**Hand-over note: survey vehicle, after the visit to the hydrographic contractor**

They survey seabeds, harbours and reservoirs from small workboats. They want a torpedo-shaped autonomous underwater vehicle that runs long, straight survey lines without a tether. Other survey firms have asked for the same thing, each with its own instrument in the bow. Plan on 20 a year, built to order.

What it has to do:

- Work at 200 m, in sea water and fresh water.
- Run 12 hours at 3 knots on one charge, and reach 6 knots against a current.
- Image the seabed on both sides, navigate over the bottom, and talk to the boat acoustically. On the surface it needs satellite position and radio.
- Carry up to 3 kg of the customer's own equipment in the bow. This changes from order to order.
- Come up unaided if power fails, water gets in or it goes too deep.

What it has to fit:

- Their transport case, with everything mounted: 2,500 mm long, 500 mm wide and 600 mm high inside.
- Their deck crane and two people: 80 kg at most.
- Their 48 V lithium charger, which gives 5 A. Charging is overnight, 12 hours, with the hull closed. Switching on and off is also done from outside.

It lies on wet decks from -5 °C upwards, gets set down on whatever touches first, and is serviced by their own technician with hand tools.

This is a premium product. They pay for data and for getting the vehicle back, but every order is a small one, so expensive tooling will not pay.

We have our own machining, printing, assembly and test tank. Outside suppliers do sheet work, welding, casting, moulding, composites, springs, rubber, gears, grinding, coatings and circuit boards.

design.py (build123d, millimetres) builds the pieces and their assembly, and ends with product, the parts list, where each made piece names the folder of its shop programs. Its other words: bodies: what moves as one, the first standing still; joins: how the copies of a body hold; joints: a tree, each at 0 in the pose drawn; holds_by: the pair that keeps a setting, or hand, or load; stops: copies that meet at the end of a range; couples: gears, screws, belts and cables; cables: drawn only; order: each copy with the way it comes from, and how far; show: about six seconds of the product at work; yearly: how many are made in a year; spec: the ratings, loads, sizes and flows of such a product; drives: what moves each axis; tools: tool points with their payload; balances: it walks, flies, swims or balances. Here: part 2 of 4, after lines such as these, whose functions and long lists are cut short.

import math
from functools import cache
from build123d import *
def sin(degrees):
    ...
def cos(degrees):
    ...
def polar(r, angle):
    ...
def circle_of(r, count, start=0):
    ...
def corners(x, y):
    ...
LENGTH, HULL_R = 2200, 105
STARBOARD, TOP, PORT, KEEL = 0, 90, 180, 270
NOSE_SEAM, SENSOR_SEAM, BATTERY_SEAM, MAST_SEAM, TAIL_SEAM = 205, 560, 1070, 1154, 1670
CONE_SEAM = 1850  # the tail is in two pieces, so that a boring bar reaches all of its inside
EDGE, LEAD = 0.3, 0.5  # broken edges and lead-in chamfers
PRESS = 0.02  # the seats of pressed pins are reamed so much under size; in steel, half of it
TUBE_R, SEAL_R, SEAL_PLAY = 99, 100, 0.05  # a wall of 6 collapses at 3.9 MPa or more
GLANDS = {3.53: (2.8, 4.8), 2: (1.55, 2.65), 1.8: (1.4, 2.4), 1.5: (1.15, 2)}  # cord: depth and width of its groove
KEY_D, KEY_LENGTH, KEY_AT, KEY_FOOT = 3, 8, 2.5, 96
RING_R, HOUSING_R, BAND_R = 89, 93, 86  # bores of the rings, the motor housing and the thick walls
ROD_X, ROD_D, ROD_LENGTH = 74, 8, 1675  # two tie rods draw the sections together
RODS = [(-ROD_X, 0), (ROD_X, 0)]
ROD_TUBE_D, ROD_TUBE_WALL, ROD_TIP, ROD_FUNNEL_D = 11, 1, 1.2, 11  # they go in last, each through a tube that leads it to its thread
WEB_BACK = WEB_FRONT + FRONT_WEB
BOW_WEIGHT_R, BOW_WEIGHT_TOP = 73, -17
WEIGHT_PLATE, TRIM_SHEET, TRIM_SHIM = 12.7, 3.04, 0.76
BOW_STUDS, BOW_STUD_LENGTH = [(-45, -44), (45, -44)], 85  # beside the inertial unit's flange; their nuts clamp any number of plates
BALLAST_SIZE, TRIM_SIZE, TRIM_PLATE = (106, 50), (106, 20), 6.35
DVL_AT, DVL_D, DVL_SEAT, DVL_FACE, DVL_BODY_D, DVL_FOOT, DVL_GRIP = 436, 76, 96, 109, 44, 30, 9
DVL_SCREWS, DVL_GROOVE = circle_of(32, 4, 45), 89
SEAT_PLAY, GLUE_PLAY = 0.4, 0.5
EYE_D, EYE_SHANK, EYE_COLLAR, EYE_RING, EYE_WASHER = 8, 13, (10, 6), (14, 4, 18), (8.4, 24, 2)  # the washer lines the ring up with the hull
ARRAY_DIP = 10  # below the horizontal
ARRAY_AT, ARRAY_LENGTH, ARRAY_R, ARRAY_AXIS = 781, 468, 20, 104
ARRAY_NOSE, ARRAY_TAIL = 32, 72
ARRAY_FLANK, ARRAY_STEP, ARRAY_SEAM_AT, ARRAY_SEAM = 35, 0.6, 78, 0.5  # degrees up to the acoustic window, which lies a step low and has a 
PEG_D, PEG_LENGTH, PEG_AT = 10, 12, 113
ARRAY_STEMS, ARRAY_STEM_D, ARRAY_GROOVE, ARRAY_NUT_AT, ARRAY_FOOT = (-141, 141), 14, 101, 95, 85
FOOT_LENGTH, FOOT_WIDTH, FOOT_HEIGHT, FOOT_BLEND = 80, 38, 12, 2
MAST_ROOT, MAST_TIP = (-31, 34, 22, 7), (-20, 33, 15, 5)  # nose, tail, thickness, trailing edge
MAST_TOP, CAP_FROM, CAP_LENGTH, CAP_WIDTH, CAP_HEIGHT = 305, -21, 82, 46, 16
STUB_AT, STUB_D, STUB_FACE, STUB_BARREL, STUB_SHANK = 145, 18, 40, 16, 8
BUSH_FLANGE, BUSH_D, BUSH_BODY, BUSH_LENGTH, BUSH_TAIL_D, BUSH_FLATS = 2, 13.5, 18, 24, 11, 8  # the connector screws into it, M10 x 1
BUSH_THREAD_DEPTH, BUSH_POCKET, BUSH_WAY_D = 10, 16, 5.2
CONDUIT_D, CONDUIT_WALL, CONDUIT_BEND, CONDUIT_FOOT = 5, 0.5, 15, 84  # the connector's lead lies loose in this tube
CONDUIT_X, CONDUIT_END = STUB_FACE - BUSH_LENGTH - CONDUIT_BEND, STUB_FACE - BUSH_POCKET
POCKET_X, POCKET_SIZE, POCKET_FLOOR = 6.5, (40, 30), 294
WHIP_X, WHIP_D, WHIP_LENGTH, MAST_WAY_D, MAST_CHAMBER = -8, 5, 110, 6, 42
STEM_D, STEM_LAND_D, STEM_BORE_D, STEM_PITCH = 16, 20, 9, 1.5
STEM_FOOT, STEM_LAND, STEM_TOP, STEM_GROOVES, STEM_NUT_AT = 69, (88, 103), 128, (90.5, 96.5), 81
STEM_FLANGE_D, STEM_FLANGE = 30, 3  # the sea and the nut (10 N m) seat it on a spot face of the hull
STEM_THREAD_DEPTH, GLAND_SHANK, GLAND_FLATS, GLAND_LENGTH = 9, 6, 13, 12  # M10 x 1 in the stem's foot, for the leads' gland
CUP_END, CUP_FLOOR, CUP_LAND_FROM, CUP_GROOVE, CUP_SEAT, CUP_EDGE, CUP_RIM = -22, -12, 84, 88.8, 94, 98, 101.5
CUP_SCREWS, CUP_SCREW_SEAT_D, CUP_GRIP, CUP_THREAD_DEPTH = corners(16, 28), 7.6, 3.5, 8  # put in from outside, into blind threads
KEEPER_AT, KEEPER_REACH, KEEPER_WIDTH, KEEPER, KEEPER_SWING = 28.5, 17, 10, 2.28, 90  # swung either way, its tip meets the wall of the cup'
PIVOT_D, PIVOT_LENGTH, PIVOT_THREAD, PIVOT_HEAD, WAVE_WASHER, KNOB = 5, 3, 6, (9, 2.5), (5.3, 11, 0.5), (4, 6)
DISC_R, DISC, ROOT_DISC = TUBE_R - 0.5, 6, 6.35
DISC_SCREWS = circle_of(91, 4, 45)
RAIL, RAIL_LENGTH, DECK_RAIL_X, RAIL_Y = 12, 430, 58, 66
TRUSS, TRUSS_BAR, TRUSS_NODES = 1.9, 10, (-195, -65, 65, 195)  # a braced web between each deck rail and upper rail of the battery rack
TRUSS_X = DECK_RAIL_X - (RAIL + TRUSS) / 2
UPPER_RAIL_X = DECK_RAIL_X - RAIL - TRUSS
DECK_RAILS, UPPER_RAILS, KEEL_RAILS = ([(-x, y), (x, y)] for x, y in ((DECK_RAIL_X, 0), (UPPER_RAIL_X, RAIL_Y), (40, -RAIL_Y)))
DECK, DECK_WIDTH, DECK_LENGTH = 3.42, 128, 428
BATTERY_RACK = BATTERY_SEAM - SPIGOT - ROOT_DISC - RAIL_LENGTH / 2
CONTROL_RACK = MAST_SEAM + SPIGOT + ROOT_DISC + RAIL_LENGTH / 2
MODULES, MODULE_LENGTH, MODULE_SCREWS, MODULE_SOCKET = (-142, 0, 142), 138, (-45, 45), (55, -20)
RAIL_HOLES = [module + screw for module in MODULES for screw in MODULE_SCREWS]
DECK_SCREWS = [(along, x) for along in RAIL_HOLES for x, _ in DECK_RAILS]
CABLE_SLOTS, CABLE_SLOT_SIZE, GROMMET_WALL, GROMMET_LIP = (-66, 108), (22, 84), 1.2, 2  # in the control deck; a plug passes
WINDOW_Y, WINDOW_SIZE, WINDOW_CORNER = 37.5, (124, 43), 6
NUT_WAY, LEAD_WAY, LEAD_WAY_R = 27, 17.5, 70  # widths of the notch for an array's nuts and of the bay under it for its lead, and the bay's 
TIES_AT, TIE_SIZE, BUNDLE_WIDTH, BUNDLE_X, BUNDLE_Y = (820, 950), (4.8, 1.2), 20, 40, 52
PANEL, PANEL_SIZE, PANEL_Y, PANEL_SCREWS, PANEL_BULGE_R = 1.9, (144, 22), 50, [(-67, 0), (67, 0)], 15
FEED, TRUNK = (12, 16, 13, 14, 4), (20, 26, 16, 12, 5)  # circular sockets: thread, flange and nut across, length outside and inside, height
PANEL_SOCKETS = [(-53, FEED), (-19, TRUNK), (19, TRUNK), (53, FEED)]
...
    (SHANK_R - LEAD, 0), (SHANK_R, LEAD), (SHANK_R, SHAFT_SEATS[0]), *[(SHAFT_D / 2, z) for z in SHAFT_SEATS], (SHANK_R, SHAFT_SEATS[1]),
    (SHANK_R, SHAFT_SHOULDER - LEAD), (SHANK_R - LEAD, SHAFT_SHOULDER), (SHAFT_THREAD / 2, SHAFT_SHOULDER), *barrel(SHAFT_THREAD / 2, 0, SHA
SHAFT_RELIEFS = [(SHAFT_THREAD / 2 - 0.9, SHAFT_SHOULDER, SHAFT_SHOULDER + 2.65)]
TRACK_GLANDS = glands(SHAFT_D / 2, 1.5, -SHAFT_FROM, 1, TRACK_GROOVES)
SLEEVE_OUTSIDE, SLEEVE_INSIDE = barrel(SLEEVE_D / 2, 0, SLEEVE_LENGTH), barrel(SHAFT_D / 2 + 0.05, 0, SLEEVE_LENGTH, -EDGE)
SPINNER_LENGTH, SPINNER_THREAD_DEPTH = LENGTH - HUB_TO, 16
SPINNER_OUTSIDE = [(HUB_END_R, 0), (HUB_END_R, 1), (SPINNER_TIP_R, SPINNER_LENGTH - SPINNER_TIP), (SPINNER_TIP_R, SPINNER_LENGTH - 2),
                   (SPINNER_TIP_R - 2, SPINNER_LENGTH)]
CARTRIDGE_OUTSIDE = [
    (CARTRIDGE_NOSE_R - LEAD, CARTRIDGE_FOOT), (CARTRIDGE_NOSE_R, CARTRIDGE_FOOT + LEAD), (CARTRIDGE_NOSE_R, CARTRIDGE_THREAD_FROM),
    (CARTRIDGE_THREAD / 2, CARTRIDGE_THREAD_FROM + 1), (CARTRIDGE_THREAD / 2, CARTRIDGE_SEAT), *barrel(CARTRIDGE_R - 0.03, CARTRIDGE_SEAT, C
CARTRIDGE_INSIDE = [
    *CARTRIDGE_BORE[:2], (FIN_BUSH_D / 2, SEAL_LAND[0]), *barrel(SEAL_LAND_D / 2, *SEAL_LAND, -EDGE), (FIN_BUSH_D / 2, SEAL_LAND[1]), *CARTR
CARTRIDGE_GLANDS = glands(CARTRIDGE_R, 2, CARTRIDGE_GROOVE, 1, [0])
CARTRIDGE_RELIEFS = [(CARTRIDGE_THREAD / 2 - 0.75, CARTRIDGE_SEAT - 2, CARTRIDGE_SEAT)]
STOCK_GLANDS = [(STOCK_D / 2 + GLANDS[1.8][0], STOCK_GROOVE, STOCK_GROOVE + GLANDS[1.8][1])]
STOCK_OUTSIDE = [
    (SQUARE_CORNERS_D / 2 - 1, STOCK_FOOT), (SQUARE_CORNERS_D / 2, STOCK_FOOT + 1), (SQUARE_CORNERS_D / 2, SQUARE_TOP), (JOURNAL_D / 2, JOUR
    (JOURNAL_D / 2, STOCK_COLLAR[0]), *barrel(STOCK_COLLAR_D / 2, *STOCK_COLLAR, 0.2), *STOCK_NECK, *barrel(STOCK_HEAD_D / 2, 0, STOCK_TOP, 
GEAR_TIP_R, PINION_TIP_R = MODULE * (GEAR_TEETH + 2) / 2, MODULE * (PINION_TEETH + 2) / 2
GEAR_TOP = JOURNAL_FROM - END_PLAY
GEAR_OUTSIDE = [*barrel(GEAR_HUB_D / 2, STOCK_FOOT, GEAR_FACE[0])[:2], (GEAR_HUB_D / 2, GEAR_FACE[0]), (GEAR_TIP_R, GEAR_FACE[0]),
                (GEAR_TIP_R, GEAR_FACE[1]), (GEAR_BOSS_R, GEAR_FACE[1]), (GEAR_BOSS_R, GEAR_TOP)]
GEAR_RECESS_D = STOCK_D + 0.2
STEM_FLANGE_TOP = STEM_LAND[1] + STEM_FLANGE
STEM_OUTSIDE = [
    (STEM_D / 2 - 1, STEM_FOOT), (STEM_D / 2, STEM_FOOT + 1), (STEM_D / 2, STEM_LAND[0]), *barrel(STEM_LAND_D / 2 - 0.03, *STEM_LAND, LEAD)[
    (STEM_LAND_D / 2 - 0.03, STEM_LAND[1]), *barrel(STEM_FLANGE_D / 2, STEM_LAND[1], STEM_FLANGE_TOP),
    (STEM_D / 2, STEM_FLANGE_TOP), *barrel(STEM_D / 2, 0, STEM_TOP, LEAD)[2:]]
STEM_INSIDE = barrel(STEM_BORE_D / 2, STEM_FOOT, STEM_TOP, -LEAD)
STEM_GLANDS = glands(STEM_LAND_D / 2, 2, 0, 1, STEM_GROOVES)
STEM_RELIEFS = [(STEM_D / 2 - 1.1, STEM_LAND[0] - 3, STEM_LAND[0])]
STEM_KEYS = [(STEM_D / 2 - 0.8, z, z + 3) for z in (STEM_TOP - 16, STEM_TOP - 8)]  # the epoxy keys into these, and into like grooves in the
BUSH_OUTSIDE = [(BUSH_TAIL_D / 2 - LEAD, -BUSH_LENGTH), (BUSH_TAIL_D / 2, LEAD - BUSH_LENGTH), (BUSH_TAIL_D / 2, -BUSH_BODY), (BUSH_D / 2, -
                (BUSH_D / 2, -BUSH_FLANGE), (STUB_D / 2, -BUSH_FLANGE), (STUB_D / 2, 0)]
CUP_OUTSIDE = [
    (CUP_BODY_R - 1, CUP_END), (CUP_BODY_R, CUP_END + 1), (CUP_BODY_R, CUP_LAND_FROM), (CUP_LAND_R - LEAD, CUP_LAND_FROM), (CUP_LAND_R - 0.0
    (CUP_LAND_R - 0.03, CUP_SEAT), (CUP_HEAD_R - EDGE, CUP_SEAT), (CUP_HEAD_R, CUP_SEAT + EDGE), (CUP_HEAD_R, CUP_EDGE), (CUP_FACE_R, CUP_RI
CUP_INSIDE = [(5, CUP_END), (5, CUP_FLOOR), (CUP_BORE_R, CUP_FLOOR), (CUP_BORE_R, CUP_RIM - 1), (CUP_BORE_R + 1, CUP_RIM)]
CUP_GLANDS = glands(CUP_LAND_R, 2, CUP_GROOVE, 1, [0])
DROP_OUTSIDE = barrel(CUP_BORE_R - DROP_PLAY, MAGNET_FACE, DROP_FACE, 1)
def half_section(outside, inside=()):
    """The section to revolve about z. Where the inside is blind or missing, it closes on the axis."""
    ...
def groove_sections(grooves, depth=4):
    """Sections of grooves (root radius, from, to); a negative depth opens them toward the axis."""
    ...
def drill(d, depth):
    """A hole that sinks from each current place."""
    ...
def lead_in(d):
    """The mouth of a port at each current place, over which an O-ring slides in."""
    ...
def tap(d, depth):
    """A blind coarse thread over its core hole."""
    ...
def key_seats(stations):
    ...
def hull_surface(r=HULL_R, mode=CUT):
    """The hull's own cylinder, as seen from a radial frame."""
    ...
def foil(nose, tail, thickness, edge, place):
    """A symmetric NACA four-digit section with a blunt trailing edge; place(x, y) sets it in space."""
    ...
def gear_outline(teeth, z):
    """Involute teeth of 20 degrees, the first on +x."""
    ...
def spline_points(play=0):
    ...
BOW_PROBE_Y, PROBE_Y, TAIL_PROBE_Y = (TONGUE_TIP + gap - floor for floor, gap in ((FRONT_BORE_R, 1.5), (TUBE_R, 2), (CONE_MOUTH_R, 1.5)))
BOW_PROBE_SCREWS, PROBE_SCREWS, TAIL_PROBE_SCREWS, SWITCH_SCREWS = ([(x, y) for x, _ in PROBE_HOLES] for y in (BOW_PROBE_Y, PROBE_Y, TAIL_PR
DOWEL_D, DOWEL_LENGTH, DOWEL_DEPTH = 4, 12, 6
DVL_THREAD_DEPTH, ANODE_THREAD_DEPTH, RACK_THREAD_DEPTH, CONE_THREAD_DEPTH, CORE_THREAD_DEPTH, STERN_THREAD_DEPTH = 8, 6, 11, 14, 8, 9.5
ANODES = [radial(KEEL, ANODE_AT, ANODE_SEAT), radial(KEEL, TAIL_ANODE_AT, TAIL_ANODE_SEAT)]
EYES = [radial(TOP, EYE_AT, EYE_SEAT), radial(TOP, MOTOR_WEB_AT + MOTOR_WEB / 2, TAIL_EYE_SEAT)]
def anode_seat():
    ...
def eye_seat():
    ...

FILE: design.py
def make_motor_housing():
    """Front of the tail. Its web carries the motor, the tail cone and the tie rods."""
    with BuildPart() as housing:
        revolve(half_section(HOUSING_OUTSIDE, HOUSING_INSIDE), Axis.Z)
        revolve(groove_sections(hull_glands(0, -1)), Axis.Z, mode=CUT)
        for places, d in ((RODS, ROD_D), (MOTOR_SCREWS, 5), (CONE_SCREWS, CLEARANCE[5]), (MOTOR_CABLE_HOLES, MOTOR_CABLE_D), ([CONE_DOWEL], DOWEL_D + 0.1)):
            with Locations(at(places, HOUSING_WEB[1])):
                drill(d, MOTOR_WEB)
        with Locations(at(RODS, HOUSING_WEB[0], True)):
            Cone(ROD_D / 2, ROD_FUNNEL_D / 2, (ROD_FUNNEL_D - ROD_D) / 2, align=SINKING, mode=CUT)
        with Locations(z_at(-TAIL_SEAM) * EYES[1]):
            eye_seat()
        key_seats([-KEY_AT])
    return housing.part


def make_tail_cone():
    with BuildPart() as cone:
        revolve(half_section(CONE_OUTSIDE, CONE_INSIDE), Axis.Z)
        revolve(groove_sections(CONE_GLANDS), Axis.Z, mode=CUT)
        revolve(groove_sections(CONE_HOLLOWS, CONE_FLOOR_R - CONE_HOLLOW_R), Axis.Z, mode=CUT)
        with Locations(z_at(-CONE_SEAM) * ANODES[1]):
            anode_seat()
        with Locations([radial(side, FIN_AT - CONE_SEAM, HULL_R) for side, _ in FINS.values()]):
            drill(2 * CARTRIDGE_R, HULL_R - CARTRIDGE_SEAT)
            drill(CARTRIDGE_THREAD, HULL_R - CARTRIDGE_FOOT)
            drill(2 * CARTRIDGE_R + 2, HULL_R - CARTRIDGE_MOUTH)
            with Locations((0, 0, CARTRIDGE_MOUTH - HULL_R)):
                lead_in(2 * CARTRIDGE_R)
        with Locations(at(CONE_SCREWS, -CONE_SPIGOT, True)):
            tap(5, CONE_THREAD_DEPTH)
        with Locations(at([CONE_DOWEL], -CONE_SPIGOT, True)):
            drill(DOWEL_D - PRESS, DOWEL_DEPTH)
        with Locations(at(CORE_SCREWS, CORE_SEAT - CONE_SEAM, True)):
            tap(4, CORE_THREAD_DEPTH)
        with Locations(at(STERN_SCREWS, CONE_LENGTH)):
            tap(3, STERN_THREAD_DEPTH)
    return cone.part


ROD_TUBE_LENGTH = MOTOR_WEB_AT - WEB_BACK - 2 * LEAD


def make_rod_tube():
    """Lies in the racks' four discs, from web to web; it also keeps the rod's thread off the leads."""
    with BuildPart() as tube:
        with BuildSketch():
            Circle(ROD_TUBE_D / 2)
            Circle(ROD_TUBE_D / 2 - ROD_TUBE_WALL, mode=CUT)
        extrude(amount=ROD_TUBE_LENGTH)
    return tube.part


# ---- Propeller drive
def make_motor_mount():
    with BuildPart() as mount:
        revolve(half_section(MOUNT_OUTSIDE, MOUNT_INSIDE), Axis.Z)
        with Locations(at(MOTOR_SCREWS, MOUNT_LENGTH)):
            drill(CLEARANCE[5], MOUNT_LENGTH)
    return mount.part


def make_stern_tube():
    """Holds both shaft bearings and both lip seals; its flange is the tip of the cone."""
    with BuildPart() as tube:
        revolve(half_section(STERN_OUTSIDE, STERN_INSIDE), Axis.Z)
        revolve(groove_sections(STERN_GLANDS), Axis.Z, mode=CUT)
        revolve(groove_sections(STERN_RELIEFS, -1), Axis.Z, mode=CUT)
        with Locations(at(STERN_SCREWS, STERN_FLANGE)):
            drill(CLEARANCE[3], STERN_FLANGE)
    return tube.part


SPANNER_HOLE_D, SPANNER_HOLE_DEPTH = 2.5, 2.5


def make_bearing_nut():
    """One preloads the bearings and takes the thrust and the sea's push on the shaft; a second one locks it."""
    with BuildPart() as nut:
        revolve(half_section(NUT_OUTSIDE, NUT_INSIDE), Axis.Z)
        with Locations(at(circle_of(NUT_PIN_R, 2), 0, True)):
            drill(SPANNER_HOLE_D, SPANNER_HOLE_DEPTH)
    return nut.part


def make_seal_plate():
    with BuildPart() as plate:
        with BuildSketch():
            Circle(PLATE_D / 2)
            Circle(PLATE_HOLE_D / 2, mode=CUT)
            with Locations(STERN_SCREWS):
                Circle(CLEARANCE[3] / 2, mode=CUT)
        extrude(amount=PLATE)
    return plate.part


SHAFT_PINS = {SLEEVE_PIN_AT - SHAFT_FROM: SLEEVE_PIN_D, DRIVE_PIN_AT - SHAFT_FROM: DRIVE_PIN_D}


def make_propeller_shaft():
    with BuildPart() as shaft:
        revolve(half_section(SHAFT_OUTSIDE), Axis.Z)
        revolve(groove_sections(SHAFT_RELIEFS + TRACK_GLANDS), Axis.Z, mode=CUT)
        with Locations((SHAFT_FLAT, 0, 0)):
            Box(SHAFT_D, SHAFT_D, COUPLING_HUB, align=(Align.MIN, Align.CENTER, Align.MIN), mode=CUT)
        for z, d in SHAFT_PINS.items():
            with Locations(radial(0, z, SHAFT_D / 2)):
                drill(d - PRESS / 2, SHAFT_D)
        with Locations((0, 0, SHAFT_LENGTH)):
            tap(3, LOCK_THREAD_DEPTH)
    return shaft.part


def make_thrust_sleeve():
    """Pinned to the shaft between the bearings' inner rings."""
    with BuildPart() as sleeve:
        revolve(half_section(SLEEVE_OUTSIDE, SLEEVE_INSIDE), Axis.Z)
        with Locations(radial(0, SLEEVE_LENGTH / 2, SLEEVE_D / 2)):
            drill(SLEEVE_PIN_D, SLEEVE_D)
    return sleeve.part


def blade_section(turn, r, chord, thickness):
    helix = math.degrees(math.atan(BLADE_PITCH / (2 * math.pi * r)))
    z = BLADE_AT - HUB_FROM + (r - BLADE_ROWS[0][0]) * sin(BLADE_RAKE) / cos(BLADE_RAKE)

    def place(u, v):
        return Vector(r, u * cos(helix) - v * sin(helix), z + u * sin(helix) + v * cos(helix)).rotate(Axis.Z, turn)

    return foil(-chord / 2, chord / 2, thickness, 1, place)


def make_propeller():
    hub_length = HUB_TO - HUB_PLAY - HUB_FROM
    with BuildPart() as propeller:
        revolve(half_section([(tail_r(HUB_FROM), 0), (HUB_END_R, hub_length)]), Axis.Z)
        for k in range(BLADES):
            loft([blade_section(360 * k / BLADES, *row) for row in BLADE_ROWS])
        Cylinder(HUB_RECESS_R, HUB_RECESS, align=RISING, mode=CUT)
        Cylinder(SHAFT_D / 2 + 0.2, hub_length, align=RISING, mode=CUT)
        with Locations((0, 0, HUB_RECESS)):
            Cone(SHAFT_D / 2 + 1, SHAFT_D / 2, 1, align=RISING, mode=CUT)
        Box(DRIVE_PIN + 1, DRIVE_PIN_D + 0.4, DRIVE_PIN_AT - HUB_FROM + DRIVE_PIN_D / 2, align=RISING, mode=CUT)
    return propeller.part


def make_spinner():
    """The pointed nut that keeps the propeller on its drive pin. It seats on the shaft's shoulder, so it does not bend the pin; acetal makes no couple with the shaft."""
    with BuildPart() as spinner:
        revolve(half_section(SPINNER_OUTSIDE), Axis.Z)
        with Locations(FLIP):
            tap(SHAFT_THREAD, SPINNER_THREAD_DEPTH)
        with Locations((0, 0, SPINNER_LENGTH)):
            drill(LOCK_HEAD_D, LOCK_HEAD_DEPTH)
            drill(CLEARANCE[3], SPINNER_LENGTH)
        with Locations(at(circle_of(SPINNER_FLATS, 2), SPINNER_LENGTH)):
            Box(SPINNER_FLATS, 4 * SPINNER_TIP_R, SPINNER_TIP - 2, align=SINKING, mode=CUT)
    return spinner.part


# ---- Fin drives
def blade(side):
    """All-moving blade; its root follows the cone. Its plate and its screw lie on that side of the stock."""
    root_slope = (FIN_ROOT_TAIL - FIN_ROOT_NOSE) / (FIN_ROOT[1] - FIN_ROOT[0])
    with BuildPart() as fin:
        loft([foil(*FIN_ROOT, lambda x, y: (x, y, FIN_ROOT_NOSE + (x - FIN_ROOT[0]) * root_slope)),
              foil(*FIN_TIP, lambda x, y: (x, y, FIN_SPAN))], ruled=True)
        with BuildSketch(Plane.XY.offset(STOCK_SHOULDER)):
            Ellipse(*SOCKET_MOUTH)
        extrude(amount=FIN_ROOT_TAIL - STOCK_SHOULDER, mode=CUT)
        with BuildSketch(Plane.XY.offset(FIN_ROOT_TAIL)):
            Circle(STOCK_HEAD_D / 2 + STOCK_PLAY)
            with Locations((0, side * (STOCK_FLAT - STOCK_BACK) / 2)):
                Rectangle(2 * STOCK_HEAD_D, STOCK_FLAT + STOCK_BACK + 2 * STOCK_PLAY, mode=Mode.INTERSECT)
        extrude(amount=STOCK_TOP - FIN_ROOT_TAIL + 1, mode=CUT)
        with Locations((0, side * (STOCK_FLAT + (FIN_PLATE - STOCK_PLAY) / 2), FIN_PLATE_SPAN[1])):
            Box(FIN_PLATE_WIDTH + GLUE_PLAY, FIN_PLATE + STOCK_PLAY, FIN_PLATE_SPAN[1] - FIN_ROOT_TAIL, align=SINKING, mode=CUT)
        with Locations(Pos(0, 0, FIN_SCREW_AT) * Rot(-90 * side, 0, 0) * z_at(STOCK_FLAT)):
            Cylinder(4.1, STOCK_D, align=RISING, mode=CUT)
    return fin.part


def make_fin():
    return blade(1)


def make_red_fin():
    """The other hand, so that both rudders have their screws to port."""
    return blade(-1)


def fin_plate_outline():
    with BuildSketch() as outline:
        with Locations((0, FIN_SCREW_AT - sum(FIN_PLATE_SPAN) / 2)):
            RectangleRounded(FIN_PLATE_WIDTH, FIN_PLATE_SPAN[1] - FIN_PLATE_SPAN[0], 2)
        Circle(CLEARANCE[4] / 2, mode=CUT)
    return outline.sketch


def make_fin_plate():
    """Its screw's 3 kN on a flat 19 wide hold the servo's torque without play, and no nylon lies in the clamp."""
    with BuildPart() as plate:
        extrude(fin_plate_outline(), FIN_PLATE)
    return plate.part


STOCK_FLATS = {90: STOCK_FLAT, 270: STOCK_BACK}
DIMPLES = [radial(side, GEAR_SCREW_AT, (SQUARE - SQUARE_PLAY) / 2) for side in (0, 180)]  # the gear's screw stands in one, and so keeps the stock in


def make_fin_stock():
    with BuildPart() as stock:
        revolve(half_section(STOCK_OUTSIDE), Axis.Z)
        for side, flat in STOCK_FLATS.items():
            with Locations(radial(side, (STOCK_SHOULDER + STOCK_TOP) / 2, flat)):
                Box(STOCK_TOP - STOCK_SHOULDER, STOCK_HEAD_D, STOCK_HEAD_D, align=RISING, mode=CUT)
            with Locations(radial(side, STOCK_SHOULDER, flat + STOCK_RUN_OUT)):
                Cylinder(STOCK_RUN_OUT, STOCK_HEAD_D, rotation=(90, 0, 0), mode=CUT)
        with BuildSketch(Plane.XY.offset(STOCK_FOOT)):
            Circle(STOCK_D)
            Rectangle(SQUARE - SQUARE_PLAY, SQUARE - SQUARE_PLAY, mode=CUT)
        extrude(amount=SQUARE_TOP - STOCK_FOOT, mode=CUT)
        with Locations(DIMPLES):
            drill(DIMPLE_D, DIMPLE)
        with Locations(radial(90, FIN_SCREW_AT, STOCK_D / 2)):
            drill(4, STOCK_D)
    return stock.part


def make_fin_cartridge():
    """A bush is pressed into each end, and the stock's seal lies between them. It screws into the cone with its stock, as a unit."""
    with BuildPart() as cartridge:
        revolve(half_section(CARTRIDGE_OUTSIDE, CARTRIDGE_INSIDE), Axis.Z)
        revolve(groove_sections(CARTRIDGE_GLANDS + CARTRIDGE_RELIEFS), Axis.Z, mode=CUT)
        revolve(groove_sections(STOCK_GLANDS, -2), Axis.Z, mode=CUT)
        with Locations(at(circle_of(CARTRIDGE_PIN_R, 2), CARTRIDGE_TOP)):
            drill(SPANNER_HOLE_D, SPANNER_HOLE_DEPTH)
    return cartridge.part


def make_fin_gear():
    with BuildPart() as gear:
        revolve(half_section([point for point in GEAR_OUTSIDE if point[0] < GEAR_TIP_R]), Axis.Z)
        extrude(gear_outline(GEAR_TEETH, GEAR_FACE[0]), GEAR_FACE[1] - GEAR_FACE[0])
        with Locations((0, 0, GEAR_TOP)):
            drill(GEAR_RECESS_D, GEAR_TOP - SQUARE_TOP)
            Box(SQUARE, SQUARE, GEAR_TOP - STOCK_FOOT, align=SINKING, mode=CUT)
        with Locations(radial(180, GEAR_SCREW_AT, GEAR_HUB_D / 2)):
            drill(4, GEAR_HUB_D / 2)
    return gear.part


def make_servo_pinion():
    with BuildPart() as pinion:
        extrude(gear_outline(PINION_TEETH, PINION_FACE[0]), PINION_FACE[1] - PINION_FACE[0])
        with BuildSketch(Plane.XY.offset(PINION_FACE[0])):
            Polygon(*spline_points(), align=None)
        extrude(amount=PINION_FACE[1] - PINION_FACE[0], mode=CUT)
    return pinion.part

def make_servo_core():
    """Carries the four servos round the propeller shaft, and the tail's leak probe; it comes out with them."""
    length = SERVO_AT + SERVO_X + SERVO_LUG_LENGTH / 2 + 3 - CORE_SEAT
    with BuildPart() as core:
        Cylinder(CONE_MOUTH_R - 0.15, CORE_FLANGE, align=SINKING)
        chamfer(core.edges().filter_by(GeomType.CIRCLE), LEAD)
        with PolarLocations(0, 2, angular_range=180):
            Box(2 * SERVO_LUG_AT, SERVO_SIZE[1] + 2 * CORE_WALL + 0.4, length, align=RISING)
        with BuildSketch(*[Plane.XZ.rotated((0, 0, angle)) for angle in (45, 135)]):
            Polygon((-CORE_RIB_R, 0), (CORE_RIB_R, 0), (CORE_RIB_R, CORE_RIB_TOE), (CORE_RIB_TOP_R, length),
                    (-CORE_RIB_TOP_R, length), (-CORE_RIB_R, CORE_RIB_TOE), align=None)
        extrude(amount=CORE_RIB / 2, both=True)
        drill(CORE_BORE_D, CORE_FLANGE)
        Cylinder(CORE_BORE_D / 2, length, align=RISING, mode=CUT)
        with Locations(CORE_SCREWS):
            drill(CLEARANCE[4], CORE_FLANGE)
        with Locations(CORE_WINDOWS):
            drill(CORE_WINDOW_D, CORE_FLANGE)
        with Locations([radial(side, SERVO_AT - CORE_SEAT) for side, _ in FINS.values()]):
            with Locations((SERVO_X, 0, SERVO_FOOT - 0.3)):
                Box(SERVO_SIZE[0] + 0.4, SERVO_SIZE[1] + 0.4, SERVO_SIZE[2], align=RISING, mode=CUT)
            with Locations(at(SERVO_SCREWS, SERVO_LUG_AT)):
                drill(2.3, 9)
            with Locations(Pos(SERVO_X, 0, SERVO_LEAD_AT) * Rot(0, 90, 0)):
                drill(10, SERVO_SIZE[0])  # passes the servo's plug
            with Locations((CORE_SEAT - SERVO_AT, 0, SERVO_LEAD_AT)):
                Box(SERVO_SIZE[0] / 2, LEAD_SLOT, SERVO_SIZE[2], align=(Align.MIN, Align.CENTER, Align.MIN), mode=CUT)
        with Locations((0, TAIL_PROBE_Y + LIMBER_TOP, 0)):
            Box(LIMBER_WIDTH, CONE_MOUTH_R, CORE_FLANGE, align=(Align.CENTER, Align.MAX, Align.MAX), mode=CUT)
        with Locations(at(TAIL_PROBE_SCREWS, 4)):
            Cylinder(3.5, 4, align=SINKING)
            drill(2.3, CORE_FLANGE + 4)
    return core.part


# ---- Mast, arrays and drop weight
def make_mast():
    """Saddle foot, streamlined stem and flat cap; the antennas are potted in it."""
    with BuildPart() as mast:
        with BuildSketch(Plane.XY.offset(HULL_R - 5)):
            RectangleRounded(FOOT_LENGTH, FOOT_WIDTH, 5)
        extrude(amount=2 * FOOT_HEIGHT)
        hull_surface(HULL_R + FOOT_HEIGHT, Mode.INTERSECT)
        fillet(mast.faces().sort_by(Axis.Z)[-1].edges(), 3)
        hull_surface()
        loft([foil(*MAST_ROOT, lambda x, y: (x, y, HULL_R + FOOT_HEIGHT / 2)),
              foil(*MAST_TIP, lambda x, y: (x, y, MAST_TOP - CAP_HEIGHT + 1))], ruled=True)
        crown = mast.faces().filter_by(lambda face: face.inner_wires())[0]
        fillet(crown.inner_wires()[0].edges(), FOOT_BLEND)
        with BuildSketch(Plane.XY.offset(MAST_TOP)) as cap:
            with Locations((CAP_FROM, 0)):
                Rectangle(CAP_LENGTH, CAP_WIDTH, align=(Align.MIN, Align.CENTER))
            fillet(cap.vertices().group_by(Axis.X)[-1], 5)
            fillet(cap.vertices().group_by(Axis.X)[0], CAP_WIDTH / 2 - 1)
        extrude(amount=-CAP_HEIGHT)
        fillet(mast.edges().group_by(Axis.Z)[-1], 1.5)
        stub = Pos(STUB_FACE - BUSH_FLANGE, 0, STUB_AT) * Rot(0, 90, 0)
        with Locations(stub):
            Cylinder(STUB_D / 2, STUB_BARREL, align=SINKING)
            with Locations((0, 0, -STUB_BARREL)):
                Cone(STUB_D / 2 - 3, STUB_D / 2, 12, align=SINKING)
            drill(BUSH_D + GLUE_PLAY, BUSH_BODY - BUSH_FLANGE + EDGE)
        with BuildSketch(Plane(stub)):
            Circle((BUSH_TAIL_D + GLUE_PLAY) / 2)
            Rectangle(BUSH_D, BUSH_FLATS + GLUE_PLAY, mode=Mode.INTERSECT)
        extrude(amount=BUSH_FLANGE - BUSH_LENGTH, mode=CUT)
        with Locations((0, 0, STEM_TOP)):
            drill(STEM_D + GLUE_PLAY, STEM_TOP - HULL_R + 5)
        with Locations((0, 0, STEM_FLANGE_TOP + EDGE)):
            drill(STEM_FLANGE_D + GLUE_PLAY, 2 * STEM_FLANGE)
        revolve(groove_sections([(STEM_D / 2 + 1, z0, z1) for _, z0, z1 in STEM_KEYS], -2), Axis.Z, mode=CUT)
        with Locations((WHIP_X, 0, POCKET_FLOOR)):
            drill(WHIP_D + GLUE_PLAY, WHIP_LENGTH)
        extrude(pocket_outline(), MAST_TOP - POCKET_FLOOR, mode=CUT)
        mast_ways(CUT)
    return mast.part


def pocket_outline():
    with BuildSketch(Plane.XY.offset(POCKET_FLOOR)) as outline:
        with Locations((POCKET_X, 0)):
            RectangleRounded(*POCKET_SIZE, 6)
    return outline.sketch


def mast_ways(mode):
    """The ways for the mast's three leads, which epoxy fills."""
    with BuildSketch(Plane.XY.offset(STEM_TOP)) as chamber:
        SlotCenterToCenter(2 * abs(WHIP_X), MAST_WAY_D + 0.5)
    extrude(chamber.sketch, MAST_CHAMBER, mode=mode)
    for x, d, top in ((0, MAST_WAY_D, POCKET_FLOOR), (WHIP_X, WHIP_D + GLUE_PLAY, POCKET_FLOOR - WHIP_LENGTH)):
        with Locations((x, 0, top)):
            Cylinder(d / 2, top - STEM_TOP - MAST_CHAMBER, align=SINKING, mode=mode)
    width = CONDUIT_D + GLUE_PLAY
    with BuildSketch(Plane.YZ) as slot:  # the lead tube comes up through it
        SlotCenterPoint((0, (HULL_R + STUB_AT) / 2), (0, STUB_AT), width)
    extrude(slot.sketch, CONDUIT_END + GLUE_PLAY, mode=mode)


def lead_way(d):
    knee = STUB_AT - CONDUIT_BEND
    with BuildPart() as way:
        with BuildLine(Plane.XZ) as path:
            Line((CONDUIT_X, CONDUIT_FOOT), (CONDUIT_X, knee))
            CenterArc((CONDUIT_X + CONDUIT_BEND, knee), CONDUIT_BEND, 180, -90)
            Line((CONDUIT_X + CONDUIT_BEND, STUB_AT), (CONDUIT_END, STUB_AT))
        with BuildSketch(Plane.XY.offset(CONDUIT_FOOT)):
            with Locations((CONDUIT_X, 0)):
                Circle(d / 2)
        sweep(path=path.wire())
    return way.part


def make_lead_tube():
    """Cast into the mast, from the connector's bush down into the stem: a dry way in which the connector's lead slides and turns."""
    with BuildPart() as tube:
        add(lead_way(CONDUIT_D))
        add(lead_way(CONDUIT_D - 2 * CONDUIT_WALL), mode=CUT)
    return tube.part


def make_mast_stem():
    """Flanged hollow penetrator, bonded into the mast's foot. If the mast breaks off it stays in its bore, shut by its potting and its gland."""
    with BuildPart() as stem:
        revolve(half_section(STEM_OUTSIDE, STEM_INSIDE), Axis.Z)
        revolve(groove_sections(STEM_GLANDS + STEM_RELIEFS + STEM_KEYS), Axis.Z, mode=CUT)
        with Locations(z_at(STEM_FOOT) * FLIP):
            drill(10, STEM_THREAD_DEPTH)
    return stem.part


BUSH_PLACE = Pos(STUB_FACE, 0, STUB_AT) * Rot(0, 90, 0)


def bush_blank():
    with BuildPart() as blank:
        revolve(half_section(BUSH_OUTSIDE), Axis.Z)
        with Locations([(0, side * BUSH_FLATS, -BUSH_BODY) for side in (-1, 1)]):
            Box(BUSH_D, BUSH_FLATS, BUSH_LENGTH - BUSH_BODY, align=SINKING, mode=CUT)
    return blank.part


def make_connector_bush():
    """Bonded into the mast, and keyed there by two flats. The connector screws in and out while its lead, slack in the gland, turns with it."""
    with BuildPart() as bush:
        add(bush_blank())
        drill(10, BUSH_THREAD_DEPTH)
        drill(9, BUSH_POCKET)
        drill(BUSH_WAY_D, BUSH_LENGTH)
    return bush.part


def saddle(outside_d, hole_d, face, wall_r):
    """A washer that gives a nut a flat seat on the hull's curved inside."""
    with BuildPart() as washer:
        with BuildSketch(Plane.XY.offset(face)):
            Circle(outside_d / 2)
            Circle(hole_d / 2, mode=CUT)
        extrude(amount=wall_r - face + 1)
        hull_surface(wall_r, Mode.INTERSECT)
    return washer.part


def make_mast_saddle():
    return saddle(30, STEM_D + 0.5, STEM_NUT_AT, BAND_R)


def make_array_saddle():
    return saddle(24, 12.5, ARRAY_NUT_AT, TUBE_R)


def array_cap(length):
    """Half an ellipsoid along +x that lies on the hull and takes the array's peg."""
    with BuildPart() as cap:
        with BuildSketch(Plane((0, 0, ARRAY_AXIS), (1, 0, 0), (0, 1, 0))):
            Ellipse(length, ARRAY_R)
            Rectangle(length, ARRAY_R, align=Align.MIN, mode=Mode.INTERSECT)
        revolve(axis=Axis((0, 0, ARRAY_AXIS), (1, 0, 0)))
        chamfer(cap.edges().filter_by(GeomType.CIRCLE).sort_by(Axis.X)[0], ARRAY_SEAM)
        hull_surface(HULL_R + 0.2)
        with Locations(Pos(0, 0, PEG_AT) * Rot(0, -90, 0)):
            drill(PEG_D + GLUE_PLAY, PEG_LENGTH + LEAD)
    return cap.part


def make_array_nose():
    return array_cap(ARRAY_NOSE)


def make_array_tail():
    return array_cap(ARRAY_TAIL)


def make_weight_cup():
    with BuildPart() as cup:
        revolve(half_section(CUP_OUTSIDE, CUP_INSIDE), Axis.Z)
        revolve(groove_sections(CUP_GLANDS), Axis.Z, mode=CUT)
        with Locations(at(CUP_SCREWS, CUP_RIM)):
            drill(CUP_SCREW_SEAT_D, CUP_RIM - CUP_SEAT - CUP_GRIP)
            drill(CLEARANCE[4], CUP_RIM - CUP_SEAT)
        with Locations((KEEPER_AT, 0, CUP_RIM)):
            drill(4, CUP_RIM - CUP_SEAT)
    return cup.part


def make_drop_weight():
    """1 kg, 0.88 in water; it falls out when the power fails. Its zinc and powder coat keep rust and remanence from holding it."""
    with BuildPart() as weight:
        revolve(half_section(DROP_OUTSIDE), Axis.Z)
    return weight.part


def keeper_outline():
    with BuildSketch() as outline:
        with Locations((-KEEPER_REACH / 2, 0)):
            SlotCenterToCenter(KEEPER_REACH, KEEPER_WIDTH)
    return outline.sketch


KEEPER_HOLES = [((0, 0), PIVOT_D + 0.1), ((-KEEPER_REACH, 0), KNOB[0] - PRESS)]


def make_weight_keeper():
    """Captive turn-button under the drop weight; a wave washer keeps it where a finger sets it, and the flow presses it on its open stop.

    Launch: main switch on, lower the boat, swing the keeper aside, drive switch on. Recovery: the same backward.
    """
    with BuildPart() as keeper:
        extrude(keeper_outline(), KEEPER)
        for place, d in KEEPER_HOLES:
            with Locations(at([place], KEEPER)):
                drill(d, KEEPER)
    return keeper.part


# ---- Racks
def root_disc_outline():
    with BuildSketch() as outline:
        Circle(DISC_R)
        with Locations((0, WINDOW_Y)):
            RectangleRounded(*WINDOW_SIZE, WINDOW_CORNER, mode=CUT)
        with Locations((0, -36)):
            RectangleRounded(104, 36, 12, mode=CUT)
    return outline.sketch


def disc_outline():
    with BuildSketch() as ways:
        with Locations((DISC_R, 0)):
            RectangleRounded(2 * (DISC_R - ARRAY_FOOT + 1.5), NUT_WAY, 4)
        with Locations((DISC_R, (LEAD_WAY - NUT_WAY) / 2)):
            RectangleRounded(2 * (DISC_R - LEAD_WAY_R), LEAD_WAY, 4)
    starboard_ways = ways.sketch.rotate(Axis.Z, -ARRAY_DIP)
    with BuildSketch() as outline:
        add(root_disc_outline())
        add([starboard_ways, starboard_ways.mirror(Plane.YZ)], mode=CUT)
        with Locations((0, PANEL_Y)):
            RectangleRounded(2 * (PANEL_SOCKETS[2][0] + PANEL_BULGE_R), 2 * PANEL_BULGE_R, 10, mode=CUT)
        with Locations((0, PROBE_Y + LIMBER_TOP)):
            RectangleRounded(LIMBER_WIDTH, DISC_R / 2, 3, align=(Align.CENTER, Align.MAX), mode=CUT)
    return outline.sketch


DISC_HOLES = [(RODS, ROD_TUBE_D + 0.4), (DECK_RAILS + UPPER_RAILS + KEEL_RAILS, CLEARANCE[5]), (DISC_SCREWS, CLEARANCE[4])]
DISC_THREADS = PROBE_SCREWS + SWITCH_SCREWS + [(x, PANEL_Y) for x, _ in PANEL_SCREWS]


def drilled_disc(outline, thickness, threads):
    with BuildPart() as disc:
        extrude(outline, thickness)
        for places, d in [*DISC_HOLES, (threads, 3)]:
            with Locations(at(places, thickness)):
                drill(d, thickness)
    return disc.part


def make_rack_disc():
    """The arrays' nuts and leads pass through its notches as the tube slides on."""
    return drilled_disc(disc_outline(), DISC, DISC_THREADS)


def make_root_disc():
    """Screwed to the mast hull. With the tube drawn off it bears the whole rack, 26 N m on the battery's side, whose free end sinks 0.4."""
    return drilled_disc(root_disc_outline(), ROOT_DISC, SWITCH_SCREWS)


TRUSS_FEET, TRUSS_HEADS = [(along, 0) for along in TRUSS_NODES], [(along, RAIL_Y) for along in TRUSS_NODES[1:]]


def truss_outline():
    """Its diagonals pull; the first one leaves room for the panel's plugs."""
    fields = [*zip(TRUSS_FEET, TRUSS_FEET[1:], TRUSS_HEADS), *zip(TRUSS_FEET[1:], TRUSS_HEADS[1:], TRUSS_HEADS)]
    with BuildSketch() as outline:
        Polygon(TRUSS_FEET[0], TRUSS_FEET[-1], TRUSS_HEADS[-1], TRUSS_HEADS[0], align=None)
        offset(amount=RAIL / 2 - LEAD)
        for field in fields:
            with BuildSketch(mode=CUT) as window:
                Polygon(*field, align=None)
                offset(amount=-TRUSS_BAR / 2)
                fillet(window.vertices(), 4)
    return outline.sketch


def make_rack_truss():
    with BuildPart() as truss:
        extrude(truss_outline(), TRUSS)
        with Locations(at(TRUSS_FEET + TRUSS_HEADS, TRUSS)):
            drill(CLEARANCE[4], TRUSS)
    return truss.part


def plug_panel_outline():
    with BuildSketch() as outline:
        RectangleRounded(*PANEL_SIZE, 3)
        with Locations([(x, 0) for x, size in PANEL_SOCKETS if size == TRUNK]):
            Circle(PANEL_BULGE_R)
        for x, (d, *_) in PANEL_SOCKETS:
            with Locations((x, 0)):
                Circle(d / 2 + 0.2, mode=CUT)
        with Locations(PANEL_SCREWS):
            Circle(CLEARANCE[3] / 2, mode=CUT)
    return outline.sketch


def make_plug_panel():
    with BuildPart() as panel:
        extrude(plug_panel_outline(), PANEL)
    return panel.part


RAIL_THREAD_DEPTH = 11


def make_rack_rail():
    with BuildPart() as rail:
        Box(RAIL, RAIL, RAIL_LENGTH)
        with Locations(Pos(0, 0, RAIL_LENGTH / 2), Pos(0, 0, -RAIL_LENGTH / 2) * FLIP):
            tap(5, RAIL_THREAD_DEPTH)
        with Locations([radial(TOP, z, RAIL / 2) for z in RAIL_HOLES]):
            drill(CLEARANCE[4], RAIL)
        with Locations([radial(STARBOARD, z, RAIL / 2) for z in TRUSS_NODES]):
            drill(4, RAIL)
    return rail.part


def unit_screws(length):
    return corners(length / 2 - UNIT_SCREW_INSET, UNIT_SCREW_X)


def board_screws(size):
    return corners(size[0] / 2 - BOARD_SCREW_INSET, size[1] / 2 - BOARD_SCREW_INSET)


def deck_threads(rack):
    """The M3 holes for the units and boards on that rack's deck."""
    mounts = [(station, unit_screws(length)) for station, length, *_ in UNITS.values()]
    mounts += [(POWER_BOARD_AT, board_screws(POWER_BOARD)), (FIN_BOARD_AT, board_screws(FIN_BOARD))]
    return [(station - rack + x, y) for station, screws in mounts if abs(station - rack) < DECK_LENGTH / 2 for x, y in screws]


def battery_deck_outline():
    with BuildSketch() as outline:
        RectangleRounded(DECK_LENGTH, DECK_WIDTH, 3)
        with Locations([(module + MODULE_SOCKET[0], MODULE_SOCKET[1]) for module in MODULES]):
            Circle(10, mode=CUT)
        with Locations(DECK_SCREWS):
            Circle(CLEARANCE[4] / 2, mode=CUT)
    return outline.sketch


def make_battery_deck():
    with BuildPart() as deck:
        extrude(battery_deck_outline(), DECK)
        with Locations(at(deck_threads(BATTERY_RACK), DECK)):
            drill(3, DECK)
    return deck.part


def control_deck_outline():
    with BuildSketch() as outline:
        RectangleRounded(DECK_LENGTH, DECK_WIDTH, 3)
        with Locations([(x, 0) for x in CABLE_SLOTS]):
            SlotOverall(*CABLE_SLOT_SIZE[::-1], rotation=90, mode=CUT)
        with Locations(DECK_SCREWS):
            Circle(CLEARANCE[4] / 2, mode=CUT)
    return outline.sketch


def make_control_deck():
    with BuildPart() as deck:
        extrude(control_deck_outline(), DECK)
        with Locations(at(deck_threads(CONTROL_RACK), DECK)):
            drill(3, DECK)
    return deck.part


TRIM_SCREWS = [(along, 0) for along in MODULE_SCREWS]


def keel_weight_outline():
    with BuildSketch() as outline:
        RectangleRounded(*TRIM_SIZE, 5)
    return outline.sketch


def make_keel_weight():
    """Fine trim for pitch and heel; it fits at any free place under either keel rail."""
    with BuildPart() as weight:
        extrude(keel_weight_outline(), TRIM_PLATE)
        with Locations(at(TRIM_SCREWS, TRIM_PLATE)):
            drill(4, TRIM_PLATE)
    return weight.part


def ballast_outline():
    with BuildSketch() as outline:
        RectangleRounded(*BALLAST_SIZE, 5)
    return outline.sketch


def make_ballast_block():
    """Sea-water ballast, on a keel rail amidships; it fits at three places on either rail."""
    with BuildPart() as block:
        extrude(ballast_outline(), WEIGHT_PLATE)
        with Locations(at(TRIM_SCREWS, WEIGHT_PLATE)):
            drill(4, WEIGHT_PLATE)
    return block.part


def bow_weight_outline():
    with BuildSketch() as outline:
        Circle(BOW_WEIGHT_R)
        with Locations((0, BOW_WEIGHT_TOP)):
            Rectangle(3 * BOW_WEIGHT_R, 3 * BOW_WEIGHT_R, align=(Align.CENTER, Align.MIN), mode=CUT)
        fillet(outline.vertices().group_by(Axis.Y)[-1], 4)
    return outline.sketch


def bow_plate(thickness):
    """Trim weight; plates are taken off as payload goes into the nose."""
    with BuildPart() as weight:
        extrude(bow_weight_outline(), thickness)
        with Locations(at(BOW_STUDS, thickness)):
            drill(CLEARANCE[6], thickness)
    return weight.part


def make_bow_weight():
    return bow_plate(WEIGHT_PLATE)


def make_trim_plate():
    return bow_plate(TRIM_SHEET)


def make_trim_shim():
    return bow_plate(TRIM_SHIM)


def board_outline(size):
    with BuildSketch() as outline:
        RectangleRounded(*size, BOARD_CORNER)
    return outline.sketch


def probe_outline():
    with BuildSketch() as outline:
        with Locations((0, PROBE_TOP)):
            Rectangle(*PROBE, align=(Align.CENTER, Align.MAX))
            Rectangle(TONGUE_WIDTH, PROBE_TOP + TONGUE_TIP, align=(Align.CENTER, Align.MAX))
        fillet(outline.vertices(), PROBE_CORNER)
    return outline.sketch


def bare_board(outline, screws):
    with BuildPart() as board:
        extrude(outline, BOARD)
        with Locations(at(screws, BOARD)):
            drill(3.2, BOARD)
    return board.part


def make_power_board():
    return bare_board(board_outline(POWER_BOARD), board_screws(POWER_BOARD))


def make_fin_board():
    return bare_board(board_outline(FIN_BOARD), board_screws(FIN_BOARD))


def make_leak_probe():
    with BuildPart() as probe:
        add(bare_board(probe_outline(), PROBE_HOLES))
        with Locations(at(ELECTRODES, BOARD)):
            drill(ELECTRODE_HOLE_D, BOARD)
    return probe.part


# ---- Standard parts
CAP_HEADS = {3: (5.5, 2.5), 4: (7, 3), 5: (8.5, 4), 6: (10, 5)}  # ISO 4762: head diameter, key
BUTTON_HEADS = {3: (5.7, 1.65, 2), 4: (7.6, 2.2, 2.5)}  # ISO 7380: head diameter, height, key


def shank(d, length):
    return [(0.38 * d, -length), (d / 2, 0.12 * d - length), (d / 2, 0)]


def hexagon(across_flats, z):
    with BuildSketch(Plane.XY.offset(z)) as outline:
        RegularPolygon(across_flats / 2, 6, major_radius=False)
    return outline.sketch


@cache
def cap_screw(d, length):
    head, key = CAP_HEADS[d]
    with BuildPart() as screw:
        revolve(half_section([*shank(d, length), (head / 2, 0), (head / 2, 0.9 * d), (0.45 * head, d)]), Axis.Z)
        extrude(hexagon(key, d), -0.55 * d, mode=CUT)
    return screw.part


@cache
def button_screw(d, length):
    head, height, key = BUTTON_HEADS[d]
    with BuildPart() as screw:
        dome = [(head / 2, 0), (head / 2, 0.15 * height), (0.39 * head, 0.66 * height, ARC), (0.23 * head, height)]
        revolve(half_section([*shank(d, length), *dome]), Axis.Z)
        extrude(hexagon(key, height), -0.6 * height, mode=CUT)
    return screw.part


@cache
def set_screw(d, length):
    with BuildPart() as screw:
        revolve(half_section(shank(d, length)), Axis.Z)
        extrude(hexagon(d / 2, 0), -0.39 * d, mode=CUT)
    return screw.part


def make_pinion_screw():
    with BuildPart() as screw:
        revolve(half_section([*shank(3, 8), (3.45, 0), (3.45, 0.7), (2.6, 0.7), (2, 1.3, ARC), (1.3, 1.65)]), Axis.Z)
        extrude(hexagon(2, 1.65), -1, mode=CUT)
    return screw.part


def make_keeper_screw():
    head_d, head = PIVOT_HEAD
    with BuildPart() as screw:
        revolve(half_section([*shank(4, PIVOT_THREAD), (PIVOT_D / 2, 0), (PIVOT_D / 2, PIVOT_LENGTH), *barrel(head_d / 2, PIVOT_LENGTH, PIVOT_LENGTH + head)]), Axis.Z)
        extrude(hexagon(2.5, PIVOT_LENGTH + head), -2, mode=CUT)
    return screw.part


def make_eye_bolt():
    """Its ring lies along the hull, in line with the slings."""
    ring_r, bar_r, height = EYE_RING
    with BuildPart() as bolt:
        revolve(half_section([*shank(EYE_D, EYE_SHANK), (EYE_COLLAR[0], 0), EYE_COLLAR]), Axis.Z)
        with Locations((0, 0, height)):
            Torus(ring_r, bar_r, rotation=(90, 0, 0))
    return bolt.part


def make_servo_screw():
    with BuildPart() as screw:
        revolve(half_section([(0.3, -9.5), (1.45, -7.2), (1.45, 0), (2.75, 0), (2.75, 1.4), (1.8, 2.4)]), Axis.Z)
        with Locations(Pos(0, 0, 2.4), Pos(0, 0, 2.4) * Rot(0, 0, 90)):
            Box(3, 0.7, 1.3, align=SINKING, mode=CUT)
    return screw.part


@cache
def hex_nut(d, across_flats, height):
    with BuildPart() as nut:
        extrude(hexagon(across_flats, 0), height)
        r, bevel = across_flats / cos(30) / 2 + 0.01, min(0.06 * across_flats, height / 4)
        crown = [(across_flats / 2 - 0.05, 0), (r, bevel), (r, height - bevel), (across_flats / 2 - 0.05, height)]
        revolve(half_section(crown, [(d / 2, 0), (d / 2, height)]), Axis.Z, mode=Mode.INTERSECT)
    return nut.part


@cache
def sleeve(bore, outside, length):
    """Washers, spacers and bearing rings."""
    with BuildPart() as ring:
        Cylinder(outside / 2, length, align=RISING)
        Cylinder(bore / 2, length, align=RISING, mode=CUT)
    return ring.part


def inner_ring(bore, outside, width):
    return sleeve(bore, bore + 0.32 * (outside - bore), width)


def outer_ring(bore, outside, width):
    with BuildPart() as ring:
        shields, race = bore / 2 + 0.17 * (outside - bore), outside / 2 - 0.14 * (outside - bore)
        inside = [(race, 0), (race, EDGE), (shields, EDGE), (shields, width - EDGE), (race, width - EDGE), (race, width)]
        revolve(half_section([(outside / 2, 0), (outside / 2, width)], inside), Axis.Z)
    return ring.part


def make_fin_bush():
    """Its flange lies on z = 0."""
    r, end = (FIN_BUSH_D + FIN_BUSH_GRIP) / 2, FIN_BUSH_FLANGE - FIN_BUSH_LENGTH
    outside = [*barrel(r, end, 0)[:2], (r, 0), (FIN_BUSH_FLANGE_D / 2, 0), (FIN_BUSH_FLANGE_D / 2, FIN_BUSH_FLANGE)]
    with BuildPart() as bush:
        revolve(half_section(outside, barrel(STOCK_D / 2, end, FIN_BUSH_FLANGE, -EDGE)), Axis.Z)
    return bush.part


@cache
def dowel(d, length):
    with BuildPart() as pin:
        revolve(half_section(barrel(d / 2, 0, length, d / 10)), Axis.Z)
    return pin.part


@cache
def o_ring(bore, cord):
    with BuildPart() as ring:
        Torus((bore + cord) / 2, cord / 2)
    return ring.part


def threaded_rod(d, length, tip):
    with BuildPart() as rod:
        revolve(half_section(barrel(d / 2, -length, 0, tip)), Axis.Z)
    return rod.part


def make_edge_grommet():
    width, length = CABLE_SLOT_SIZE
    with BuildPart() as grommet:
        for z, height, grow in ((-GROMMET_WALL, GROMMET_WALL, GROMMET_LIP), (0, DECK, 0), (DECK, GROMMET_WALL, GROMMET_LIP)):
            with BuildSketch(Plane.XY.offset(z)):
                SlotOverall(length + 2 * grow, width + 2 * grow, rotation=90)
                SlotOverall(length - 2 * GROMMET_WALL, width - 2 * GROMMET_WALL, rotation=90, mode=CUT)
            extrude(amount=height)
    return grommet.part


def make_window_grommet():
    with BuildPart() as grommet:
        for z, height, grow in ((-GROMMET_WALL, GROMMET_WALL, LEAD), (0, ROOT_DISC, 0), (ROOT_DISC, GROMMET_WALL, LEAD)):
            with BuildSketch(Plane.XY.offset(z)):
                for by, mode in ((grow, Mode.ADD), (-GROMMET_WALL, CUT)):
                    RectangleRounded(*(size + 2 * by for size in WINDOW_SIZE), WINDOW_CORNER + by, mode=mode)
            extrude(amount=height)
    return grommet.part


def make_web_grommet():
    r, lip, ends = MOTOR_CABLE_D / 2, 1.4, (-GROMMET_WALL, MOTOR_WEB + GROMMET_WALL)
    with BuildPart() as grommet:
        outside = [(r + lip, ends[0]), (r + lip, 0), (r, 0), (r, MOTOR_WEB), (r + lip, MOTOR_WEB), (r + lip, ends[1])]
        revolve(half_section(outside, barrel(r - GROMMET_WALL, *ends, -LEAD)), Axis.Z)
    return grommet.part


def make_cable_tie():
    """Drawn round the starboard upper rail, its truss's top bar and the leads that hang under them."""
    width, thickness = TIE_SIZE
    top, inner, outer = RAIL_Y + RAIL / 2, UPPER_RAIL_X - RAIL / 2, TRUSS_X + TRUSS / 2
    near, far = BUNDLE_X - BUNDLE_WIDTH / 2, BUNDLE_X + BUNDLE_WIDTH / 2
    with BuildPart() as tie:
        with BuildSketch():
            loop = Polygon((inner, top), (near, BUNDLE_Y + 3), (near, BUNDLE_Y - 3), (far, BUNDLE_Y - 3), (outer, top - RAIL), (outer, top), align=None)
            offset(amount=thickness)
            add(loop, mode=CUT)
            with Locations((UPPER_RAIL_X, top)):
                Rectangle(7, 5, align=(Align.CENTER, Align.MIN))
        extrude(amount=width / 2, both=True)
    return tie.part


# ---- Bought units
@cache
def panel_socket(size, key):
    """Circular socket with its key at that angle; its flange lies on the panel, and its leads leave at the back."""
    d, flange_d, outside, inside, _ = size
    with BuildPart() as feed:
        revolve(half_section([*barrel(d / 2, -inside, 0, LEAD)[:2], (d / 2, 0), *barrel(flange_d / 2, 0, 3), (d / 2 - LEAD, 3), *barrel(d / 2 - LEAD, 3, outside, LEAD)[2:]]), Axis.Z)
        with Locations(Rot(0, 0, key) * Pos(0, d / 2 - 2 * LEAD, 3)):
            Box(2, 1.6, outside - 3, align=RISING)
    return feed.part


def ring_nut(size):
    d, outside_d, *_, height = size
    with BuildPart() as nut:
        revolve(half_section(barrel(outside_d / 2, 0, height), [(d / 2, 0), (d / 2, height)]), Axis.Z)
    return nut.part


def make_shaft_seal():
    bore, outside, width = SHAFT_SEAL
    with BuildPart() as seal:
        lip = [(bore / 2 + 0.6, 0), (bore / 2 - 0.15, width - 2), (bore / 2 + 0.6, width - 1), (bore / 2 + 2, width - 1),
               (bore / 2 + 2, 2), (outside / 2 - 1.5, 2), (outside / 2 - 1.5, width)]
        revolve(half_section([(outside / 2, 0), (outside / 2, width)], lip), Axis.Z)
    return seal.part


def make_seal_track():
    """Two O-rings seal it on the shaft. Ahead of them, in the dry, activated retaining compound drives it; its ends lead the O-rings and the lips on."""
    r, bore_r, ramp = SHAFT_SEAL[0] / 2, SHAFT_D / 2, 1.5
    with BuildPart() as track:
        revolve(half_section([(r, 0), (r, TRACK_LENGTH - ramp), (r - 0.6, TRACK_LENGTH)], [(bore_r + LEAD, 0), (bore_r, ramp), *barrel(bore_r, 0, TRACK_LENGTH, -EDGE)[2:]]), Axis.Z)
    return track.part


ROTOR_D, ROTOR_SPAN = 44, (-88, -18)
TERMINAL_BOX, TERMINALS_AT, MOTOR_PLUGS = (44, 26, 30), -44, {"phases": (12, PANEL_Y), "hall": (-12, PANEL_Y)}


def make_motor_stator():
    with BuildPart() as stator:
        with BuildSketch():
            RectangleRounded(MOTOR_SQUARE, MOTOR_SQUARE, 10)
            with Locations(MOTOR_SCREWS):
                Circle(CLEARANCE[5] / 2, mode=CUT)
        extrude(amount=-MOTOR_FLANGE)
        revolve(half_section([(MOTOR_D / 2 - 2, -MOTOR_LENGTH), (MOTOR_D / 2, 2 - MOTOR_LENGTH), (MOTOR_D / 2, -MOTOR_FLANGE)]), Axis.Z)
        revolve(groove_sections([(MOTOR_D / 2 - 2, z, z + 4) for z in range(ROTOR_SPAN[0], ROTOR_SPAN[1], 9)]), Axis.Z, mode=CUT)
        revolve(half_section(barrel(MOTOR_PILOT_R - 0.02, -1, MOUNT_PILOT, LEAD)), Axis.Z)
        with Locations((0, PANEL_Y - 5, TERMINALS_AT)):
            Box(*TERMINAL_BOX, align=RISING)
        chamfer(stator.edges().filter_by(Axis.Z).group_by(Axis.Y)[-1], 3)
        with Locations(at(MOTOR_PLUGS.values(), TERMINALS_AT)):
            Cylinder(SOCKET_D / 2, SOCKET, align=SINKING)
        with Locations((0, 0, MOUNT_PILOT)):
            drill(MOTOR_SHAFT_D + 0.1, MOTOR_LENGTH - 10)
        with Locations((0, 0, ROTOR_SPAN[1] + 0.1)):
            drill(ROTOR_D + 1, ROTOR_SPAN[1] - ROTOR_SPAN[0] + 0.2)
    return stator.part

def make_motor_rotor():
    with BuildPart() as rotor:
        revolve(half_section(barrel(MOTOR_SHAFT_D / 2, ROTOR_SPAN[0] - 14, MOTOR_SHAFT, LEAD)), Axis.Z)
        with Locations((0, 0, ROTOR_SPAN[0])):
            Cylinder(ROTOR_D / 2, ROTOR_SPAN[1] - ROTOR_SPAN[0], align=RISING)
        with Locations((MOTOR_FLAT, 0, MOTOR_SHAFT)):
            Box(MOTOR_SHAFT_D, MOTOR_SHAFT_D, COUPLING_HUB + 2, align=(Align.MIN, Align.CENTER, Align.MAX), mode=CUT)
    return rotor.part


def jaws(count, start, width, z):
    with BuildSketch(Plane.XY.offset(z)) as outline:
        for angle in (start + 360 * k / count for k in range(count)):
            Polygon((0, 0), polar(COUPLING_D, angle - width / 2), polar(COUPLING_D, angle + width / 2), align=None)
        Circle(COUPLING_D / 2, mode=Mode.INTERSECT)
        Circle(8, mode=CUT)
    return outline.sketch


def jaw_hub(bore):
    with BuildPart() as hub:
        revolve(half_section(barrel(COUPLING_D / 2, 0, COUPLING_HUB)[:2] + [(COUPLING_D / 2, COUPLING_HUB)], barrel(bore / 2 + 0.01, 0, COUPLING_HUB, -LEAD)), Axis.Z)
        extrude(jaws(2, 45, 60, COUPLING_HUB), COUPLING_GAP - 1)
        with Locations(radial(0, COUPLING_HUB / 2, COUPLING_D / 2)):
            drill(4, COUPLING_D / 2)
    return hub.part


def make_motor_hub():
    return jaw_hub(MOTOR_SHAFT_D)


def make_coupling_hub():
    return jaw_hub(SHAFT_D)


def make_coupling_spider():
    with BuildPart() as spider:
        extrude(jaws(4, 0, 30, 0), COUPLING_GAP)
        Cylinder(8, COUPLING_GAP, align=RISING)
        Cylinder(4, COUPLING_GAP, align=RISING, mode=CUT)
    return spider.part


SERVO_TOP, SPLINE_TOP = SERVO_FOOT + SERVO_SIZE[2], PINION_FACE[0] + SPLINE_LENGTH


def make_servo_case():
    with BuildPart() as case:
        with BuildSketch(Plane.XY.offset(SERVO_FOOT)):
            with Locations((SERVO_X, 0)):
                RectangleRounded(*SERVO_SIZE[:2], 1.5)
        extrude(amount=SERVO_SIZE[2])
        chamfer(case.edges().group_by(Axis.Z)[-1], 1)
        with BuildSketch(Plane.XY.offset(SERVO_LUG_AT)):
            with Locations((SERVO_X, 0)):
                RectangleRounded(SERVO_LUG_LENGTH, SERVO_SIZE[1] - 1, 2)
            with Locations(SERVO_SCREWS):
                Circle(CLEARANCE[3] / 2, mode=CUT)
        extrude(amount=SERVO_LUG)
        with Locations((0, 0, SERVO_TOP)):
            drill(8.1, 12)
    return case.part


def make_servo_output():
    with BuildPart() as output:
        with Locations((0, 0, PINION_FACE[0])):
            Cylinder(4, PINION_FACE[0] - SERVO_TOP + 12, align=SINKING)
        with BuildSketch(Plane.XY.offset(PINION_FACE[0])):
            Polygon(*spline_points(0.04), align=None)
        extrude(amount=SPLINE_LENGTH)
        with Locations((0, 0, SPLINE_TOP)):
            drill(3, 6)
    return output.part


def face_groove(ring_bore, face, way):
    """The groove in a flange for an O-ring of 2 mm cord; the flange lies on the side way of its face."""
    depth, width = GLANDS[2]
    return groove_sections([(ring_bore / 2 - 0.2, *sorted((face, face + way * depth)))], width)


MODEM_RING, DVL_RING, PLUG_RING = 30, 48, 11
DVL_GLANDS = glands(DVL_BODY_D / 2, 2, DVL_GROOVE, 1, [0])
